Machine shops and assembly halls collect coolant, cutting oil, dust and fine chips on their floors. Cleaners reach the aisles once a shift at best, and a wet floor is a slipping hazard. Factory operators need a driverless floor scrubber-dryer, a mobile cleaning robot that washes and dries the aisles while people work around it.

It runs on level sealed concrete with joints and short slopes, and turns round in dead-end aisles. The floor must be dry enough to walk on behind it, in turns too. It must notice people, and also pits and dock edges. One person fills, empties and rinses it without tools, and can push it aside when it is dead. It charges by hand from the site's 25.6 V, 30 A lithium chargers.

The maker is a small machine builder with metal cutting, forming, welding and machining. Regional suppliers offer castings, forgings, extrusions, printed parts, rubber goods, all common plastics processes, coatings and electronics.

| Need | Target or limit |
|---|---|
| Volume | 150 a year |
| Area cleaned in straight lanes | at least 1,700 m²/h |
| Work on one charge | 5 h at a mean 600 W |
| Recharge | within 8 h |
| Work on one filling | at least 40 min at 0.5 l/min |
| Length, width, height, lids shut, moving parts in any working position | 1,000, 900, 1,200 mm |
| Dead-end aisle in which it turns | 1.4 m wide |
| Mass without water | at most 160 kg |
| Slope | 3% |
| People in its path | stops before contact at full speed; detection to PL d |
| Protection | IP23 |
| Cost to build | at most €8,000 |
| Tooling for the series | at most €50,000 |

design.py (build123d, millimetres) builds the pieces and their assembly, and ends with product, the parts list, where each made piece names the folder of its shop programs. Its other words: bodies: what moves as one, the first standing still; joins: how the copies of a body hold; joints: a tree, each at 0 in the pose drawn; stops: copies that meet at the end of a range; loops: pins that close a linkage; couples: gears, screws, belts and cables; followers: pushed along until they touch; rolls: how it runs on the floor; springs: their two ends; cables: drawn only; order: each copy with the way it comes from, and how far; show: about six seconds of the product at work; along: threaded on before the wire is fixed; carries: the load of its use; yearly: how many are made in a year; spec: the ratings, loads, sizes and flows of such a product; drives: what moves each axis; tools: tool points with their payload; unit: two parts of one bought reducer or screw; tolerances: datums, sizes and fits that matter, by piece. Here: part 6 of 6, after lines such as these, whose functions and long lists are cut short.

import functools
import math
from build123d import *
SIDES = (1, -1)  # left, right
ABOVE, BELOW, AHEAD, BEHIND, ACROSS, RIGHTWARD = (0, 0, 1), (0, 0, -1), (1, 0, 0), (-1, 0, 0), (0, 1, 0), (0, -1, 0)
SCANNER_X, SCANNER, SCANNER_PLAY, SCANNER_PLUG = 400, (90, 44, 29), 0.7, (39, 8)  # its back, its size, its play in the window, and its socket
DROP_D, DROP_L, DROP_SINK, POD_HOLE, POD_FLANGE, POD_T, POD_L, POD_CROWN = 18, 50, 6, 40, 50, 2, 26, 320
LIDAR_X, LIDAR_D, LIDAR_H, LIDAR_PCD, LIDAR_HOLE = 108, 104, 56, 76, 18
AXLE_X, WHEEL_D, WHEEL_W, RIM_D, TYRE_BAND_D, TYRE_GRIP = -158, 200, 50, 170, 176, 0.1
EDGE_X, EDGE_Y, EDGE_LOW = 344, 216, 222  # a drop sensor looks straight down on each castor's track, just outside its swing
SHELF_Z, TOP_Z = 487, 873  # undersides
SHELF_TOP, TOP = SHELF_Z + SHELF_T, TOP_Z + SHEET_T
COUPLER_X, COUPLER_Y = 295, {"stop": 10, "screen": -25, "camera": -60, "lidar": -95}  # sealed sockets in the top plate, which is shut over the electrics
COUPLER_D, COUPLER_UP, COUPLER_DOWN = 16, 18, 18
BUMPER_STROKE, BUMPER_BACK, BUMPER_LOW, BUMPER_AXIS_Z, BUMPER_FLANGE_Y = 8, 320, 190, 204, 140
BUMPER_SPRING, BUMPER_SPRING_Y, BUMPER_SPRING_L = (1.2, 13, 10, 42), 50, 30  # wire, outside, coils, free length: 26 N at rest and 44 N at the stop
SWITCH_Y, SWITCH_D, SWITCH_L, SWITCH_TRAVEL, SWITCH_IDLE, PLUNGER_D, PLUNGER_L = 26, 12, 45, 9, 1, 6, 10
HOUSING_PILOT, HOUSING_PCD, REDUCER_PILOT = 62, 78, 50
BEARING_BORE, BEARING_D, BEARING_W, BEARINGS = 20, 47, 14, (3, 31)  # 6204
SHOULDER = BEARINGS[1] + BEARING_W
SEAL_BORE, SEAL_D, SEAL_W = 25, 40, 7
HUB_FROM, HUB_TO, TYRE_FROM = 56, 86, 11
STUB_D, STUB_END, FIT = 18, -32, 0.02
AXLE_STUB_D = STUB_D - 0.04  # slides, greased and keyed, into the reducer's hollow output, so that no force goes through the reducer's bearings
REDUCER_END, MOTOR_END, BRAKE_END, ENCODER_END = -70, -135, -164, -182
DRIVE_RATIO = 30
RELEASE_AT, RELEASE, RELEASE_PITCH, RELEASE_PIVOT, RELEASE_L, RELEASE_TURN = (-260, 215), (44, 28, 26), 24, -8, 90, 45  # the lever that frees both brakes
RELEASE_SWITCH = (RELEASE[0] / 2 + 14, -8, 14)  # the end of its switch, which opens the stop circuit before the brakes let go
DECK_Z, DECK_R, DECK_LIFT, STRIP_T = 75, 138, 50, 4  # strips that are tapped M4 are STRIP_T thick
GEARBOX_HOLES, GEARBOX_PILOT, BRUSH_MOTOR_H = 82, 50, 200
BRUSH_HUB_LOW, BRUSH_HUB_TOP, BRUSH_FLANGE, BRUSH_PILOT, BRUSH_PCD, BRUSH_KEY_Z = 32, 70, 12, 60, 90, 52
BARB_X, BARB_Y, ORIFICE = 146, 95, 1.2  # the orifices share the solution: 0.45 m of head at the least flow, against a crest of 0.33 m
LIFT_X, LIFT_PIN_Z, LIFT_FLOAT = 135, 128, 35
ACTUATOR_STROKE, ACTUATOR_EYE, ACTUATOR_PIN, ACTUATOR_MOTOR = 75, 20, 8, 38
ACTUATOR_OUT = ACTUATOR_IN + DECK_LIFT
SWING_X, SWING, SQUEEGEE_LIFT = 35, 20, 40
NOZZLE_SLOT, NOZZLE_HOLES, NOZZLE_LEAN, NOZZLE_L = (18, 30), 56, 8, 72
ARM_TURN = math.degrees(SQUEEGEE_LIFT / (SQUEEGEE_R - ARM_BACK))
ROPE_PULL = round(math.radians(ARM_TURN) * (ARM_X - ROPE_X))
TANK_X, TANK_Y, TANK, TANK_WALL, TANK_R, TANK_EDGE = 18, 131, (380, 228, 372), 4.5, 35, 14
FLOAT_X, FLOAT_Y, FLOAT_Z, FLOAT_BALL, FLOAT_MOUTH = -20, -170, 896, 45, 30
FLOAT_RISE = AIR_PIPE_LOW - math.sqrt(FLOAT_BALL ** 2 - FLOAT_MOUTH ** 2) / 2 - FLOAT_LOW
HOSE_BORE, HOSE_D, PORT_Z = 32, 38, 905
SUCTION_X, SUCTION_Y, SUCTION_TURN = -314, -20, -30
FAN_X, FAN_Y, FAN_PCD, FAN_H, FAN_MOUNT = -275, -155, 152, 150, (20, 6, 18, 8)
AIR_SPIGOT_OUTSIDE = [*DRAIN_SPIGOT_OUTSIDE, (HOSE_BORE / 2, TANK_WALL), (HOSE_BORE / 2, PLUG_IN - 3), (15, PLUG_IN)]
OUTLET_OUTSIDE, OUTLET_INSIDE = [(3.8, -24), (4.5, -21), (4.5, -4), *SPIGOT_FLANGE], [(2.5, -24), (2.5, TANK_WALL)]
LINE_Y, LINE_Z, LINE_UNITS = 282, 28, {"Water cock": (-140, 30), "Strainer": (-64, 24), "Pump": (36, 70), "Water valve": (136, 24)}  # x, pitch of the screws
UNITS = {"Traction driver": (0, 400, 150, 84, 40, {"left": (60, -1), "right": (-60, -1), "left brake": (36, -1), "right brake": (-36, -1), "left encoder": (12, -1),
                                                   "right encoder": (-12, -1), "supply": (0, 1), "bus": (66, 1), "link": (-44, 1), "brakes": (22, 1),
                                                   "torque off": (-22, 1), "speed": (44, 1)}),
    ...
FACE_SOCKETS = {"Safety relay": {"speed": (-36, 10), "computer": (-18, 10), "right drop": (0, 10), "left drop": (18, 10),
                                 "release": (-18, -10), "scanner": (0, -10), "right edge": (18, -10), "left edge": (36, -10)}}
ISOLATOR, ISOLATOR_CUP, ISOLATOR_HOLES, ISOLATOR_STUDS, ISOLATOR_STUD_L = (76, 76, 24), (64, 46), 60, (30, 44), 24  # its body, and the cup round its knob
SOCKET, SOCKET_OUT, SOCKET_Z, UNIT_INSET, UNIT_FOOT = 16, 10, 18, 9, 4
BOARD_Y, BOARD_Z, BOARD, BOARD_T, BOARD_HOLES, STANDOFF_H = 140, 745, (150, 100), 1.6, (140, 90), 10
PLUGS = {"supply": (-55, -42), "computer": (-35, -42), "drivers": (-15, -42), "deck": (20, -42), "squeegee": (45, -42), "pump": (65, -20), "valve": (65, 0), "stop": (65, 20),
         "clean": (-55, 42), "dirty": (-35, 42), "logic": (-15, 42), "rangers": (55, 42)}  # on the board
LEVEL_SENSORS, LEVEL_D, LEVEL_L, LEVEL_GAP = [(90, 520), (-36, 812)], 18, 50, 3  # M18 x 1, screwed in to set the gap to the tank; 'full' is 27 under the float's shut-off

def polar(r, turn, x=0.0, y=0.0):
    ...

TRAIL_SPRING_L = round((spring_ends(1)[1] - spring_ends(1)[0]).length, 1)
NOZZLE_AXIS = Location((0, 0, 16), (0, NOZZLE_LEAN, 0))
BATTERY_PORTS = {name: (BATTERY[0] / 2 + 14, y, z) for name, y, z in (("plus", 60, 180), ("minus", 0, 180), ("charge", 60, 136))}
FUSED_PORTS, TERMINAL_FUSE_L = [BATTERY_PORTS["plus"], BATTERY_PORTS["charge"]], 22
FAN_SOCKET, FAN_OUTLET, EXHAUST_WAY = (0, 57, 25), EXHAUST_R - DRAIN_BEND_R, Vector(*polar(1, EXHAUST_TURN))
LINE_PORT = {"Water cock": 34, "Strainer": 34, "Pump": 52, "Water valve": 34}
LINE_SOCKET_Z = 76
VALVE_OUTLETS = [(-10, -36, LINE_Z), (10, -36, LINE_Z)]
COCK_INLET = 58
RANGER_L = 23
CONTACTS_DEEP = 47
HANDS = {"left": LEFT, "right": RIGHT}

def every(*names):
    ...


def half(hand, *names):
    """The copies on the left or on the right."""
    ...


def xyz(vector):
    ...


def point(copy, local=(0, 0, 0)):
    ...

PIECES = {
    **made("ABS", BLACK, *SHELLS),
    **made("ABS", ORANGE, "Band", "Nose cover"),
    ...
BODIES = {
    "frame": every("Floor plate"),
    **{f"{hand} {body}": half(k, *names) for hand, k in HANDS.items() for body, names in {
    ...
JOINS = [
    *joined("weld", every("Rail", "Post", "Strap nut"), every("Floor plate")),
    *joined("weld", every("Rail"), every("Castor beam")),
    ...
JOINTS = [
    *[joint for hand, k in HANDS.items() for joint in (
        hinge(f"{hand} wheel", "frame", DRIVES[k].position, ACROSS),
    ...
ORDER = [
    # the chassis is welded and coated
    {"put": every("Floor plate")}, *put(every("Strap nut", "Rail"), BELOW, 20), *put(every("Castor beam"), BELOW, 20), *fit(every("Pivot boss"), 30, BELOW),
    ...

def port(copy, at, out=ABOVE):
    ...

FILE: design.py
def socket(unit, name):
    if name in FACE_SOCKETS.get(unit, {}):
        return port(f"{unit}-1", (*FACE_SOCKETS[unit][name], UNITS[unit][4] + SOCKET_OUT))
    along, edge = UNITS[unit][5][name]
    return port(f"{unit}-1", (along, edge * (UNITS[unit][3] / 2 + SOCKET_OUT), SOCKET_Z), (0, edge, 0))


def plug(name):
    return port("Controller board-1", (*PLUGS[name], BOARD_T + 7))


def coupler(name, end):
    """The upper (1) or lower (-1) socket of a feed-through in the top plate."""
    return port(f"Coupler-{list(COUPLER_Y).index(name) + 1}", (0, 0, COUPLER_UP if end > 0 else -COUPLER_DOWN), (0, 0, end))

def stud(side, pole):
    """The isolator's battery side is -1 and its machine side 1; the upper pole (-1) is the plus lead's, the lower one (1) the charging lead's."""
    return port("Battery isolator-1", (side * ISOLATOR_STUDS[0] / 2, pole * ISOLATOR_STUDS[1] / 2, -ISOLATOR_STUD_L), BELOW)


def service_loop(k):
    """The slack of a lead from the cap: it lies free on the top plate, in a bight outside the k others."""
    near, far, end, home = 150 - 8 * k, 184 + 8 * k, 200 + 8 * k, 8 * k
    return [(near, end, TOP + 3), (far, end, TOP + 3), (far, home, TOP + 3), (far + 46, home, TOP + 3), (far + 46, home, TOP + 60)]


def ranger(number, side):
    return port(f"Ultrasonic sensor-{number}", (4 * side, 0, -RANGER_L), BELOW)


def water(name, end):
    return port(f"{name}-1", (end * LINE_PORT[name], 0, LINE_Z), (end, 0, 0))


def loop_to(body, end, toward, r):
    """A slack quarter turn from the frame down to a port on a moving body: where it leaves the frame, and its end."""
    return (end[0] + (end[1] + Vector(toward)) * r, Vector(toward)), [[body, xyz(end[0]), xyz(-end[1])]]


def lead(d, finish, start, corners, end, tail=()):
    """A cable from port to port, tied along the frame and bent round each corner."""
    path = [start[0], *map(Vector, corners), end[0]]
    through = [["frame", xyz(start[0]), xyz(start[1])]]
    for before, corner, after in zip(path, path[1:], path[2:]):
        inward, onward = (corner - before).normalized(), (after - corner).normalized()
        reach = CABLE_BEND * d * math.tan(math.radians(inward.get_angle(onward)) / 2)
        through += [["frame", xyz(corner - inward * reach), xyz(inward)], ["frame", xyz(corner + onward * reach), xyz(onward)]]
    return {"d": d, "finish": finish, "through": [*through, ["frame", xyz(end[0]), xyz(-end[1])], *tail]}


CABLE_BEND = 3.3  # in diameters
POWER, MOTOR, SIGNAL, SOLUTION = "red rubber", "black rubber", "grey rubber", "clear"
NOZZLE_END = port("Suction nozzle-1", (NOZZLE_AXIS * Pos(0, 0, NOZZLE_L)).position, Plane(NOZZLE_AXIS).z_dir)
INLET, AIR_OUTLET = port("Inlet pipe-1", (0, 0, 0), BELOW), port("Air spigot-1", (0, 0, AIR_SPIGOT_OUTSIDE[0][1]), BELOW)
HOSE_R = 3 * HOSE_D + 4
BARB_TOPS = [port(barb, (0, 0, 25)) for barb in every("Hose barb")]
VALVE_ENDS = [port("Water valve-1", outlet, (0, -1, 0)) for outlet in VALVE_OUTLETS]
MOTOR_TOPS = [port(motor, (0, 0, BRUSH_MOTOR_H + 8)) for motor in every("Brush motor")]
GLANDS = [port(housing, (-ACTUATOR_MOTOR, 0, 2), BELOW) for housing in every("Actuator housing")]
RELEASES = [port(brake, (-46, 0, BRAKE_END + 9), BEHIND) for brake in every("Drive brake")]
DROPS = [port(sensor, (0, 0, -DROP_L), BELOW) for sensor in every("Drop sensor")]
PILOT = port("Charging socket-1", (0, 8, -16), BELOW)
EDGES = [port(sensor, (0, 0, DROP_L)) for sensor in every("Castor drop sensor")]
SCANNER_END = port("Obstacle scanner-1", (SCANNER_PLUG[0], 0, -SCANNER_PLUG[1]), BELOW)
SCREEN_END = port("Touch screen-1", (0, 60, -34), BELOW)
BUTTON_LINK = [port(contacts, (0, -19, 20 - CONTACTS_DEEP), RIGHTWARD) for contacts in every("Reset button contacts", "Stop button contacts")]

# Rails. Battery, 25.6 V, 100 A: plus through an 80 A fuse on its terminal and the isolator, then through the 60 A main fuse to the contactor, and through
#   a 10 A fuse to the converter; minus to the distribution block's bar, where the converter's minus ends too. These and the charging leads have one core, all others two or more.
#   The isolator is turned from outside, and opens the charging lead as well.
# Drive rail, 25.6 V, 60 A: contactor -> distribution block -> traction driver (30 A fuse: both wheel motors and their encoders), brush driver
#   (20 A: both brush motors), fan driver (15 A: suction fan) and the controller board's power side (10 A): two bridges (2.5 A: both actuators)
#   and two switches (1 A: pump, valve).
# Switched rail, 25.6 V, 2 x 3 A: converter, woken by the key switch -> safety relay -> the contactor's coil, the traction driver's torque-off input, both
#   brakes, the safety scanner and the four drop sensors; and -> the board's logic side: 5 V, 1 A and 3.3 V for the microcontroller, the actuators'
#   potentiometers and the level and ultrasonic sensors. It stays on through every stop; the board measures both rails and reads the relay's monitor contact.
# Computer rail, 12 V, 5 A: converter -> computer -> lidar, camera and touch screen. CAN: computer -> board -> the three drivers; computer -> safety relay.
# Emergency stop: the stop button, or the switch of the brake release, opens both channels. The relay drops the contactor, and with it every drive, takes
#   the torque off the wheels by a second way, and lets the brakes close. It closes again only when both are shut, the contactor's mirror contact shows
#   it open, and the reset button is pressed (two cores of the stop button's lead); the contactor precharges the drivers before it closes.
# Protective stop: the safety scanner, a drop sensor or a bumper switch takes the torque off and lets the brakes close, but leaves the contactor in.
#   After a second at rest the relay lets the wheels run backward only, at 0.1 m/s at most, which it watches on both encoders; the machine backs over the
#   floor that it has just crossed, and goes on by itself when all is clear.
# Stopping, with 0.13 s of delay and 1.7 m/s2 on a wet floor: 460 from 1.05 m/s, in a scanner field of 700 and 950 after the high drop sensors see an
#   edge; 65 from 0.3 m/s, in a field of 200 and 100 after the castors' drop sensors see it. The relay holds 0.3 m/s in turns and for the first metre
#   after a start or a turn. The bumper only backs the scanner up, for what lies over its plane.
# Charging, 30 A, by hand: socket -> isolator -> 35 A fuse on the battery's charge terminal -> its own protection board, and back from the battery's minus
#   terminal to the socket by a lead of 6 mm2. The plug opens a pilot contact in series with the key switch, so the machine can't drive while it is plugged in.
# The cap's three leads have 650 or more of free length, let it rise 550, and unplug at the front of the top plate, under the raised cap.
# Each lead ends in a keyed plug, and leads that run together are tied.
# Plugs, ties, the clamps of the solution, suction and air hoses, and the rope's crimped eyes are left out
CABLES = [
    # solution
    lead(12, SOLUTION, port("Outlet spigot-1", (0, 0, OUTLET_OUTSIDE[0][1]), BELOW),
         [(120, 131, 403), (30, 131, 403), (30, LINE_Y, 403), (LINE_UNITS["Water cock"][0], LINE_Y, 403)],
         port("Water cock-1", (0, 0, COCK_INLET))),
    lead(12, SOLUTION, water("Water cock", 1), [], water("Strainer", -1)),
    lead(12, SOLUTION, water("Strainer", 1), [], water("Pump", -1)),
    lead(12, SOLUTION, water("Pump", 1), [], water("Water valve", -1)),
    lead(12, SOLUTION, VALVE_ENDS[1],
         [(146, 40, 268), (146, 40, 400)],
         *((Vector(BARB_X, 60 - BARB_Y, 400), Vector(ACROSS)), [["deck", [BARB_X, -BARB_Y, 340], BELOW], ["deck", xyz(BARB_TOPS[1][0]), BELOW]])),
    # power
    lead(9, POWER, socket("Contactor", "out"), [(258, -120, 662), (258, -45, 662)], socket("Distribution block", "in")),
    lead(9, POWER, socket("Main fuse", "out"), [(258, -230, 674), (258, -150, 674)], socket("Contactor", "in")),
    lead(9, POWER, port("Battery fuse-1", (0, 0, TERMINAL_FUSE_L)), [(88, 60, 422)], stud(-1, -1)),
    lead(9, POWER, stud(1, -1), [(118, 215, 422), (195, 215, 422), (195, 140, 479), (195, -140, 479), (195, -220, 422), (258.5, -220, 422)],
         socket("Main fuse", "battery")),
    lead(8, POWER, socket("Distribution block", "traction"), [], socket("Traction driver", "supply")),
    lead(9, MOTOR, port("Battery-1", BATTERY_PORTS["minus"], AHEAD),
         [(160, 0, 422), (160, -85, 422), (160, -85, 280), (258, -85, 280), (258, -85, 479), (258, -22, 479)],
         socket("Distribution block", "minus")),
    lead(8, POWER, socket("Distribution block", "brush"), [(258, 45, 481), (258, 140, 481)], socket("Brush driver", "supply")),
    lead(7, POWER, socket("Distribution block", "fan"), [(258, -45, 490), (258, -160, 490)], socket("Fan driver", "supply")),
    lead(9, POWER, port("Charging socket-1", (0, 0, -16), BELOW),
         [(-305, -152, 419), (-305, -152, 290), (-305, -215, 290), (-305, -215, 419),  # a service loop, as in all leads to the rear shell
          (-305, -280, 419), (-215, -286, 419), (-215, -286, 248), (179, -286, 248), (179, -286, 390), (179, -140, 479), (179, 140, 479),
          (179, 215, 378), (118, 215, 378)],
         stud(1, 1)),
    lead(9, POWER, stud(-1, 1), [(88, 60, 378)], port("Charge fuse-1", (0, 0, TERMINAL_FUSE_L))),
    lead(7, MOTOR, port("Charging socket-1", (0, -8, -16), BELOW),  # the charging return, tied to the charging lead
         [(-314, -148, 408), (-314, -152, 290), (-314, -215, 290), (-314, -215, 428), (-314, -280, 428), (-202, -286, 428), (-202, -286, 260), (170, -286, 260),
          (170, -286, 386), (179, -140, 467), (179, 11, 467), (140, 11, 422)],
         port("Battery-1", Vector(BATTERY_PORTS["minus"]) + (0, 11, 0), AHEAD)),
    lead(5, POWER, socket("Main fuse", "converter"),
         [(258, -208, 661), (258, -170, 661), (258, -170, 625), (295, -170, 625), (295, -170, 685), (258, -170, 685), (258, -237, 685)],
         socket("Converter", "in")),
    lead(5, MOTOR, socket("Distribution block", "converter"), [(258, 15, 694), (300, 15, 694), (300, -215, 694), (258, -215, 694)], socket("Converter", "minus")),
    lead(5, POWER, socket("Distribution block", "board"), [(258, 45, 703), (295, 45, 703), (295, 85, 703)], plug("supply")),
    lead(4, POWER, socket("Converter", "relay"),
         [(258, -193, 695), (290, -193, 695), (290, -193, 640), (246, -193, 640), (246, 160, 640), (290, 160, 640), (290, 190, 640), (258, 190, 640)],
         socket("Safety relay", "supply")),
    lead(4, POWER, socket("Converter", "board"), [(258, -215, 865), (258, 125, 865), (285, 125, 865), (285, 125, 787)], plug("logic")),
    lead(5, POWER, socket("Converter", "computer"), [(258, -195, 836), (258, -140, 836)], socket("Computer", "supply")),
    # motors and brakes
    lead(7, MOTOR, socket("Brush driver", "left"), [(258, 195, 248), (187, 195, 248), (187, 133, 248), (187, 133, 373)], *loop_to("deck", MOTOR_TOPS[0], AHEAD, 85)),
    lead(7, MOTOR, socket("Brush driver", "right"),
         [(258, 165, 248), (315, 165, 248), (315, -45, 248), (230, -45, 248), (230, -45, 373), (230, -133, 373)],
         *loop_to("deck", MOTOR_TOPS[1], AHEAD, 85)),
    lead(7, MOTOR, socket("Traction driver", "left"),
         [(258, 60, 280), (205, 60, 280), (205, 110, 280), (270, 110, 280), (270, 110, 228), (270, 30, 228), (55, 30, 228), (55, 86, 228), (-82, 86, 228),
          (-82, 178, 228), (-82, 178, 100), (-82, 86.5, 100)],
         port("Drive stator-1", (50, 0, (MOTOR_END + REDUCER_END) / 2), AHEAD)),
    lead(7, MOTOR, socket("Traction driver", "right"),
         [(258, -60, 290), (320, -60, 290), (320, -110, 290), (270, -110, 290), (270, -110, 228), (270, -30, 228), (55, -30, 228), (55, -86, 228), (-82, -86, 228),
          (-82, -178, 228), (-82, -178, 100), (-82, -86.5, 100)],
         port("Drive stator-2", (50, 0, (MOTOR_END + REDUCER_END) / 2), AHEAD)),
    lead(4, MOTOR, socket("Traction driver", "left brake"),
         [(258, 36, 248), (290, 36, 248), (290, 105, 248), (290, 105, 215), (290, 75, 215), (-104, 75, 215), (-104, 180, 215), (-104, 180, 130), (-104, 34, 130), (-104, 34, 100)],
         port("Drive brake-1", (38, 0, BRAKE_END + 9), AHEAD)),
    lead(4, MOTOR, socket("Traction driver", "right brake"),
         [(258, -36, 285), (258, -100, 285), (290, -100, 285), (290, -100, 230), (290, -180, 230), (-104, -180, 230), (-104, -180, 130), (-104, -34, 130), (-104, -34, 100)],
         port("Drive brake-2", (38, 0, BRAKE_END + 9), AHEAD)),
    lead(4, SIGNAL, socket("Traction driver", "left encoder"),
         [(258, 12, 248), (225, 12, 248), (225, 120, 248), (270, 120, 248), (270, 120, 215), (270, 85, 215), (-97, 85, 215), (-97, 180, 215), (-97, 180, 130),
          (-97, 16, 130), (-97, 16, 100)],
         port("Drive encoder-1", (32, 0, (ENCODER_END + BRAKE_END) / 2), AHEAD)),
    lead(4, SIGNAL, socket("Traction driver", "right encoder"),
         [(258, -12, 265), (295, -12, 265), (295, -105, 265), (295, -105, 220), (295, -75, 220), (-97, -75, 220), (-97, -180, 220), (-97, -180, 130),
          (-97, -16, 130), (-97, -16, 100)],
         port("Drive encoder-2", (32, 0, (ENCODER_END + BRAKE_END) / 2), AHEAD)),
    # Bowden cables of the brake release
    lead(5, MOTOR, port("Release base-1", (RELEASE[0] / 2, 0, 8), AHEAD), [(-221, -176, 215), (-221, -176, 65), (-221, 34, 65), (-221, 34, 100)], RELEASES[0]),
    lead(5, MOTOR, port("Release base-1", (RELEASE[0] / 2, 0, 20), AHEAD), [(-221, -164, 215), (-221, -164, 100), (-221, -34, 100)], RELEASES[1]),
    # fan, actuators, pump and valve
    lead(6, MOTOR, socket("Fan driver", "fan"),
         [(258, -150, 248), (180, -150, 248), (180, -250, 248), (-195, -250, 248), (-195, -250, 455), (-195, -295, 455), (-195, -295, 536), (-195, -76, 536), (-275, -76, 536)],
         port("Suction fan-1", FAN_SOCKET, ACROSS)),
    lead(5, MOTOR, plug("deck"),
         [(285, 160, 703), (285, 160, 665), (249, 160, 665), (249, 244, 665), (249, 244, 381), (249, 285, 381), (190, 285, 381), (190, 245, 381), (230, 245, 381), (230, 0, 381)],
         *loop_to("deck actuator", GLANDS[0], AHEAD, 25)),
    lead(5, MOTOR, plug("squeegee"),
         [(275, 185, 703), (275, 286, 703), (225, 286, 703), (225, 286, 499), (185, 286, 499), (185, 250, 499), (-180, 250, 499), (-180, 100, 499), (-280, 100, 499), (-280, 100, 626), (-318, 100, 626)],
         GLANDS[1]),
    lead(4, MOTOR, plug("pump"),
         [(280, 205, 725), (280, 260, 725), (250, 260, 725), (250, 260, 390), (250, 295, 390), (195, 295, 390), (195, LINE_Y, 340), (LINE_UNITS["Pump"][0], LINE_Y, 340)],
         port("Pump-1", (0, 0, LINE_SOCKET_Z))),
    lead(4, MOTOR, plug("valve"),
         [(285, 205, 745), (285, 205, 630), (246, 205, 630), (246, 140, 630), (246, 140, 460), (246, 230, 460), (246, 230, 332), (246, 295, 332), (175, 295, 332), (136, LINE_Y, 332)],
         port("Water valve-1", (0, 0, LINE_SOCKET_Z))),
    # stop circuit and key
    lead(5, SIGNAL, port("Stop button contacts-1", (0, 19, 8 - CONTACTS_DEEP), ACROSS),
         [(-158, 44, 948), (-115, 44, 948), (-80, 44, 985), (134, 44, 985), (134, 44, TOP + 3), *service_loop(2), (COUPLER_X, COUPLER_Y["stop"], TOP + 60)],
         coupler("stop", 1)),
    lead(5, SIGNAL, coupler("stop", -1), [(COUPLER_X, COUPLER_Y["stop"], 830), (249, 10, 830), (249, 180, 830), (258, 220, 830)], socket("Safety relay", "stop")),
    lead(3, SIGNAL, BUTTON_LINK[0], [end + out * 14 for end, out in BUTTON_LINK], BUTTON_LINK[1]),
    lead(4, SIGNAL, port("Release base-1", RELEASE_SWITCH, AHEAD),
         [(-190, -170, 223), (-150, -170, 233.5), (-65, -170, 233.5), (-25, -180, 224), (285, -180, 224), (285, -120, 224), (285, -120, 275), (338, -120, 275),
          (338, -90, 248), (338, 135, 248), (338, 135, 300), (326, 172, 360), (326, 172, 570)],
         socket("Safety relay", "release")),
    lead(4, SIGNAL, socket("Traction driver", "speed"), [(258, 44, 467), (326, 44, 467), (326, 44, 590), (326, 154, 590)], socket("Safety relay", "speed")),
    lead(4, SIGNAL, socket("Safety relay", "scanner"), [(326, 190, 570), (326, 190, 340), (295, 105, 300), (295, 105, 170)],
         (Vector(295, 80, 170), Vector(ACROSS)), [["bumper", xyz(SCANNER_END[0]), xyz(-SCANNER_END[1])]]),
    lead(4, SIGNAL, EDGES[0], [(EDGE_X, EDGE_Y, 310), (326, 226, 360), (326, 226, 570)], socket("Safety relay", "left edge")),
    lead(4, SIGNAL, EDGES[1], [(EDGE_X, -EDGE_Y, 290), (EDGE_X, -180, 290), (EDGE_X, -180, 248), (EDGE_X, 175, 248), (EDGE_X, 175, 300), (326, 208, 360), (326, 208, 570)],
         socket("Safety relay", "right edge")),
    lead(4, SIGNAL, DROPS[0], [DROPS[0][0] + DROPS[0][1] * 24, (304, 208, 835), (304, 208, 740), (326, 208, 660), (326, 208, 590)], socket("Safety relay", "left drop")),
    lead(4, SIGNAL, DROPS[1], [DROPS[1][0] + DROPS[1][1] * 24, (320, -125, 865), (320, 135, 865), (320, 135, 740), (326, 190, 660), (326, 190, 590)],
         socket("Safety relay", "right drop")),
    lead(4, SIGNAL, socket("Safety relay", "board"), [(258, 160, 630), (295, 160, 630), (295, 205, 630), (295, 205, 765)], plug("stop")),
    lead(4, SIGNAL, socket("Safety relay", "coil"), [(258, 154, 532), (290, 154, 532), (290, -135, 532), (258, -135, 532)], socket("Contactor", "coil")),
    lead(4, SIGNAL, socket("Safety relay", "mirror"), [(258, 172, 518), (290, 172, 518), (290, -115, 518), (258, -115, 518)], socket("Contactor", "mirror")),
    lead(4, SIGNAL, socket("Safety relay", "torque off"), [(258, 208, 511), (290, 208, 511), (290, -22, 511), (290, -22, 468), (258, -22, 468)],
         socket("Traction driver", "torque off")),
    lead(4, SIGNAL, port("Bumper switch-1", (0, 0, -SWITCH_L), BELOW),
         [(248, 26, 204), (248, 118, 204), (290, 118, 204), (290, 118, 497), (290, 226, 497), (258, 226, 497)], socket("Safety relay", "bumper")),
    lead(4, SIGNAL, port("Bumper switch-2", (0, 0, -SWITCH_L), BELOW),
         [(242, -26, 204), (242, 123, 204), (285, 123, 204), (285, 123, 492), (285, 226, 492), (258, 226, 492)], socket("Safety relay", "bumper")),
    lead(4, SIGNAL, socket("Safety relay", "brakes"), [(258, 190, 525), (290, 190, 525), (290, 22, 525), (258, 22, 525)], socket("Traction driver", "brakes")),
    lead(4, SIGNAL, port("Key switch contacts-1", (0, 19, 8 - CONTACTS_DEEP), ACROSS),
         [(-355, 150, 480), (-310, 150, 480), (-310, 150, 330), (-310, 185, 330), (-310, 185, 480), (-255, 185, 480), (-255, -190, 480), (-283, -190, 480),
          (-283, -282, 480), (-215, -282, 480), (-215, -282, 865), (258, -282, 865), (258, -235, 865)],
         socket("Converter", "key")),
    lead(3, SIGNAL, PILOT, [PILOT[0] + PILOT[1] * 12, (-367, -149, 462), (-367, 150, 462)], port("Key switch contacts-1", (0, 19, 20 - CONTACTS_DEEP), ACROSS)),
    # CAN
    lead(4, SIGNAL, socket("Computer", "bus"), [(258, -25, 659), (290, -25, 659), (290, 105, 659), (290, 105, 703)], plug("computer")),
    lead(4, SIGNAL, socket("Computer", "relay"), [(258, -50, 660), (326, -50, 660), (326, 172, 660), (326, 172, 590)], socket("Safety relay", "computer")),
    lead(4, SIGNAL, plug("drivers"), [(290, 125, 703), (290, 125, 540), (290, 200, 540), (258, 200, 540)], socket("Brush driver", "bus")),
    lead(4, SIGNAL, socket("Brush driver", "link"), [(258, 120, 468), (258, 66, 468)], socket("Traction driver", "bus")),
    lead(4, SIGNAL, socket("Traction driver", "link"), [(258, -44, 468), (290, -44, 468), (290, -125, 468), (258, -125, 468)], socket("Fan driver", "bus")),
    # sensors
    lead(5, SIGNAL, port("Lidar-1", (0, 0, -12), BELOW), [(LIDAR_X, 0, TOP + 3), (150, 0, TOP + 3), *service_loop(0), (COUPLER_X, COUPLER_Y["lidar"], TOP + 60)],
         coupler("lidar", 1)),
    lead(5, SIGNAL, SCREEN_END,
         [SCREEN_END[0] + SCREEN_END[1] * 20, (-125, 50, 927), (-80, 50, 985), (142, 50, 985), (142, 50, TOP + 3), *service_loop(1), (COUPLER_X, COUPLER_Y["screen"], TOP + 60)],
         coupler("screen", 1)),
    lead(4, SIGNAL, port("Camera-1", (0, -20, 12), (0, -1, 0)),
         [(302, 70, 884), (335, 70, 884), (335, -60, 884), (335, -60, 916), (COUPLER_X, COUPLER_Y["camera"], 916)], coupler("camera", 1)),
    *[lead(d, SIGNAL, coupler(name, -1), [(COUPLER_X, COUPLER_Y[name], 828), (*xyz(socket("Computer", name)[0])[:2], 828)], socket("Computer", name))
      for name, d in (("lidar", 5), ("screen", 5), ("camera", 4))],
    lead(3, SIGNAL, plug("clean"), [(280, 85, 787), (280, 115, 787), (280, 115, 520), (280, 90, 520)], port("Level sensor-1", (0, 0, LEVEL_L))),
    lead(3, SIGNAL, plug("dirty"),
         [(273, 105, 787), (273, 105, 812), (249, 105, 812), (249, 6, 812), (273, 6, 812), (273, LEVEL_SENSORS[1][0], 812)],
         port("Level sensor-2", (0, 0, LEVEL_L))),
    lead(3, SIGNAL, plug("rangers"), [(305, 195, 787), (305, 195, 690), (305, -53, 690)], ranger(4, 1)),
    lead(3, SIGNAL, ranger(4, -1), [(339, -61, 690), (339, -61, 665), (339, 53, 665), (339, 53, 690)], ranger(1, -1)),
    lead(3, SIGNAL, ranger(1, 1),
         [(310, 61, 690), (310, 61, 715), (245, 61, 715), (245, 61, 670), (245, 291, 670), (245, 291, 640), (4, 291, 640), (4, 291, 600)],
         ranger(2, -1)),
    lead(3, SIGNAL, ranger(2, 1), [(-4, 250, 600), (-4, 250, 558), (-180, 250, 558), (-180, 153, 558), (-250, 153, 558), (-250, 153, 680), (-290, 153, 680), (-290, 153, 558)],
         ranger(3, -1)),
    lead(3, SIGNAL, ranger(3, 1), [(-349, 145, 558), (-349, -145, 558)], ranger(6, -1)),
    lead(3, SIGNAL, ranger(6, 1),
         [(-349, -153, 558), (-349, -176, 558), (-349, -176, 690), (-349, -200, 690), (-349, -200, 499), (-300, -200, 499), (-300, -176, 499), (-180, -176, 499),
          (-180, -270, 499), (-4, -270, 499), (-4, -270, 600)],
         ranger(5, -1)),
    {"d": HOSE_D, "finish": "black rubber", "through": [  # suction hose
        ["squeegee", xyz(NOZZLE_END[0]), xyz(NOZZLE_END[1])], *[["frame", [SUCTION_X, SUCTION_Y, z], ABOVE] for z in (SHELF_Z, PORT_Z - HOSE_R)],
        ["frame", [*polar(HOSE_R, SUCTION_TURN, SUCTION_X, SUCTION_Y), PORT_Z], [*polar(1, SUCTION_TURN), 0]], ["frame", xyz(INLET[0]), AHEAD]]},
    {"d": HOSE_D, "finish": "black rubber", "through": [  # air hose
        ["frame", xyz(AIR_OUTLET[0]), BEHIND], ["frame", [FAN_X + HOSE_R, FLOAT_Y, PORT_Z], BEHIND], ["frame", [FAN_X, FLOAT_Y, PORT_Z - HOSE_R], BELOW],
        ["frame", point("Suction fan-1", (0, 0, FAN_H)), BELOW]]},
    {"d": 12, "finish": SOLUTION, "through": [["frame", xyz(VALVE_ENDS[0][0]), xyz(VALVE_ENDS[0][1])], ["deck", xyz(BARB_TOPS[0][0]), BELOW]]},
    {"d": 3, "finish": "stainless steel", "through": [  # lifting rope
        ["squeegee actuator rod", point("Actuator rod-2", (0, 0, ACTUATOR_OUT)), BELOW], ["squeegee", point("Eye bolt-1", (0, 0, 32)), BELOW]]},
]

product = {
    "name": "Driverless floor scrubber-dryer, a mobile cleaning robot for factories",
    "yearly": 150,
    "pieces": PIECES,
    "bodies": BODIES,
    "joins": JOINS,
    "joints": JOINTS,
    "loops": [*[{"between": [f"{hand} upper rod", "deck"], "at": point(half(k, "Rod end")[1]), "axis": ACROSS} for hand, k in HANDS.items()],
              {"between": ["deck actuator rod", "deck"], "at": [LIFT_X, 0, LIFT_PIN_Z], "axis": ACROSS}],
    "couples": [*[{"follows": f"{hand} rotor", "drive": f"{hand} wheel", "ratio": DRIVE_RATIO, "between": half(k, "Drive rotor", "Reducer output"), "unit": True}
                  for hand, k in HANDS.items()],
                {"follows": "squeegee", "drive": "squeegee lift", "ratio": ARM_TURN / ROPE_PULL, "cable": True}],  # the rope only lifts; weight lowers it
    "springs": [*[{"copy": spring, "from": ["frame", point(spring)], "to": ["bumper", point(spring, (0, 0, BUMPER_SPRING_L))]} for spring in every("Bumper spring")],
                *[{"copy": spring, "from": ["squeegee", point(spring)], "to": ["frame", point(spring, (0, 0, TRAIL_SPRING_L))]} for spring in every("Trail spring")]],
    "followers": [{"joint": f"{hand} plunger", "between": [*half(k, "Bumper switch plunger"), "Bumper plate-1"], "toward": -1} for hand, k in HANDS.items()],
    "stops": [{"joint": "squeegee swivel", "at": side * SWING, "between": ["Squeegee arm-1", buffer]} for side, buffer in zip(SIDES[::-1], every("Swing buffer"))]
             + [{"joint": "float", "at": at, "between": every("Float ball", name)} for at, name in ((0, "Float cage"), (FLOAT_RISE, "Air elbow"))]
             + [{"joint": "bumper", "at": 0, "between": ["Bumper pin-1", "Bumper bracket-1"]}, {"joint": "bumper", "at": BUMPER_STROKE, "between": ["Bumper plate-1", "Bumper stop-1"]}],
    "drives": [*[{"joint": f"{hand} wheel", "by": half(k, "Drive stator", "Drive rotor"), "rated": 16, "peak": 40, "speed": 600, "brake": True} for hand, k in HANDS.items()],
               *[{"joint": f"{hand} brush", "by": half(k, "Brush motor", "Brush shaft"), "rated": 8, "peak": 16, "speed": 900} for hand, k in HANDS.items()],
               *[{"joint": joint, "by": half(k, "Actuator housing", "Actuator rod"), "rated": 500, "peak": 600, "speed": 10, "brake": True}
                 for k, joint in enumerate(("deck lift", "squeegee lift"))]],
    "tools": [{"on": "Clean tank-1", "at": [TANK_X, TANK_Y, SHELF_TOP + TANK_WALL], "payload_kg": 30}],  # the clean water, 28 litres, rounded up
    "rolls": {"along": AHEAD, "wheels": [[f"{hand} {joint}", half(k, name)[0]] for joint, name in (("wheel", "Tyre"), ("castor wheel", "Castor wheel")) for hand, k in HANDS.items()]},
    "order": ORDER,
    "cables": CABLES,
    "carries": [{"on": ["Clean tank-1"], "newtons": 300}],
    "show": [{"move": {"deck lift": DECK_LIFT, "squeegee lift": ROPE_PULL}, "seconds": 0.8},
             {"move": {"roll": 200}, "seconds": 0.8},
             {"move": {"deck lift": 0, "squeegee lift": 0}, "seconds": 0.8},
             {"move": {"roll": 600, "left brush": -1080, "right brush": 1080, "squeegee swivel": 15}, "seconds": 1.6, "steady": True},
             {"move": {"roll": 1000, "left brush": -2160, "right brush": 2160, "squeegee swivel": -15}, "seconds": 1.6, "steady": True},
             {"move": {"squeegee swivel": 0, "left hatch": 100, "right hatch": 100}, "seconds": 0.8}],
    "tolerances": {
        "Bearing housing": {"general": "ISO 2768-mK", "datums": [[44, 0, 0], [HOUSING_PILOT / 2, 0, -2]],
                            "features": [{"at": [(BEARING_D - FIT) / 2, 0, 24], "size": "JS7", "position": 0.03, "ra": 1.6}, {"at": [REDUCER_PILOT / 2, 0, -3.2], "size": "H7", "position": 0.03},
                                         {"at": [SEAL_D / 2, 0, 50], "size": "H8", "ra": 1.6}]},
        "Axle": {"general": "ISO 2768-mK", "datums": [[11.5, 0, SHOULDER], [-BEARING_BORE / 2, 0, 24]],
                 "features": [{"at": [-BEARING_BORE / 2, 0, 24], "size": "js6", "ra": 0.8}, {"at": [-SEAL_BORE / 2, 0, 50], "size": "h9", "ra": 0.8},
                              {"at": [(FIT - BEARING_BORE) / 2, 0, 70], "size": "h6"}, {"at": [-AXLE_STUB_D / 2, 0, -18], "size": "h6"}]},
        "Wheel hub": {"general": "ISO 2768-mK", "datums": [[-30, 0, HUB_FROM], [-BEARING_BORE / 2, 0, 70]],
                      "features": [{"at": [-BEARING_BORE / 2, 0, 70], "size": "H7"}, {"at": [(RIM_D + TYRE_GRIP) / 2, 0, TYRE_FROM + 6], "size": "js7"}]},
        "Brush hub": {"general": "ISO 2768-mK", "datums": [[-15, 0, BRUSH_HUB_TOP], [-STUB_D / 2, 0, 50]], "features": [{"at": [-STUB_D / 2, 0, 50], "size": "H7"}]}},
    "spec": {"grams": 140000, "volts": 25.6, "watts": 600, "ip": 23, "run_hours": 5,
             "flows": [{"of": "water", "bar": 0.05, "in": point("Drain spigot-1"), "out": point("Drain cuff-1", (0, 0, 10)), "bore": 20}]},
}
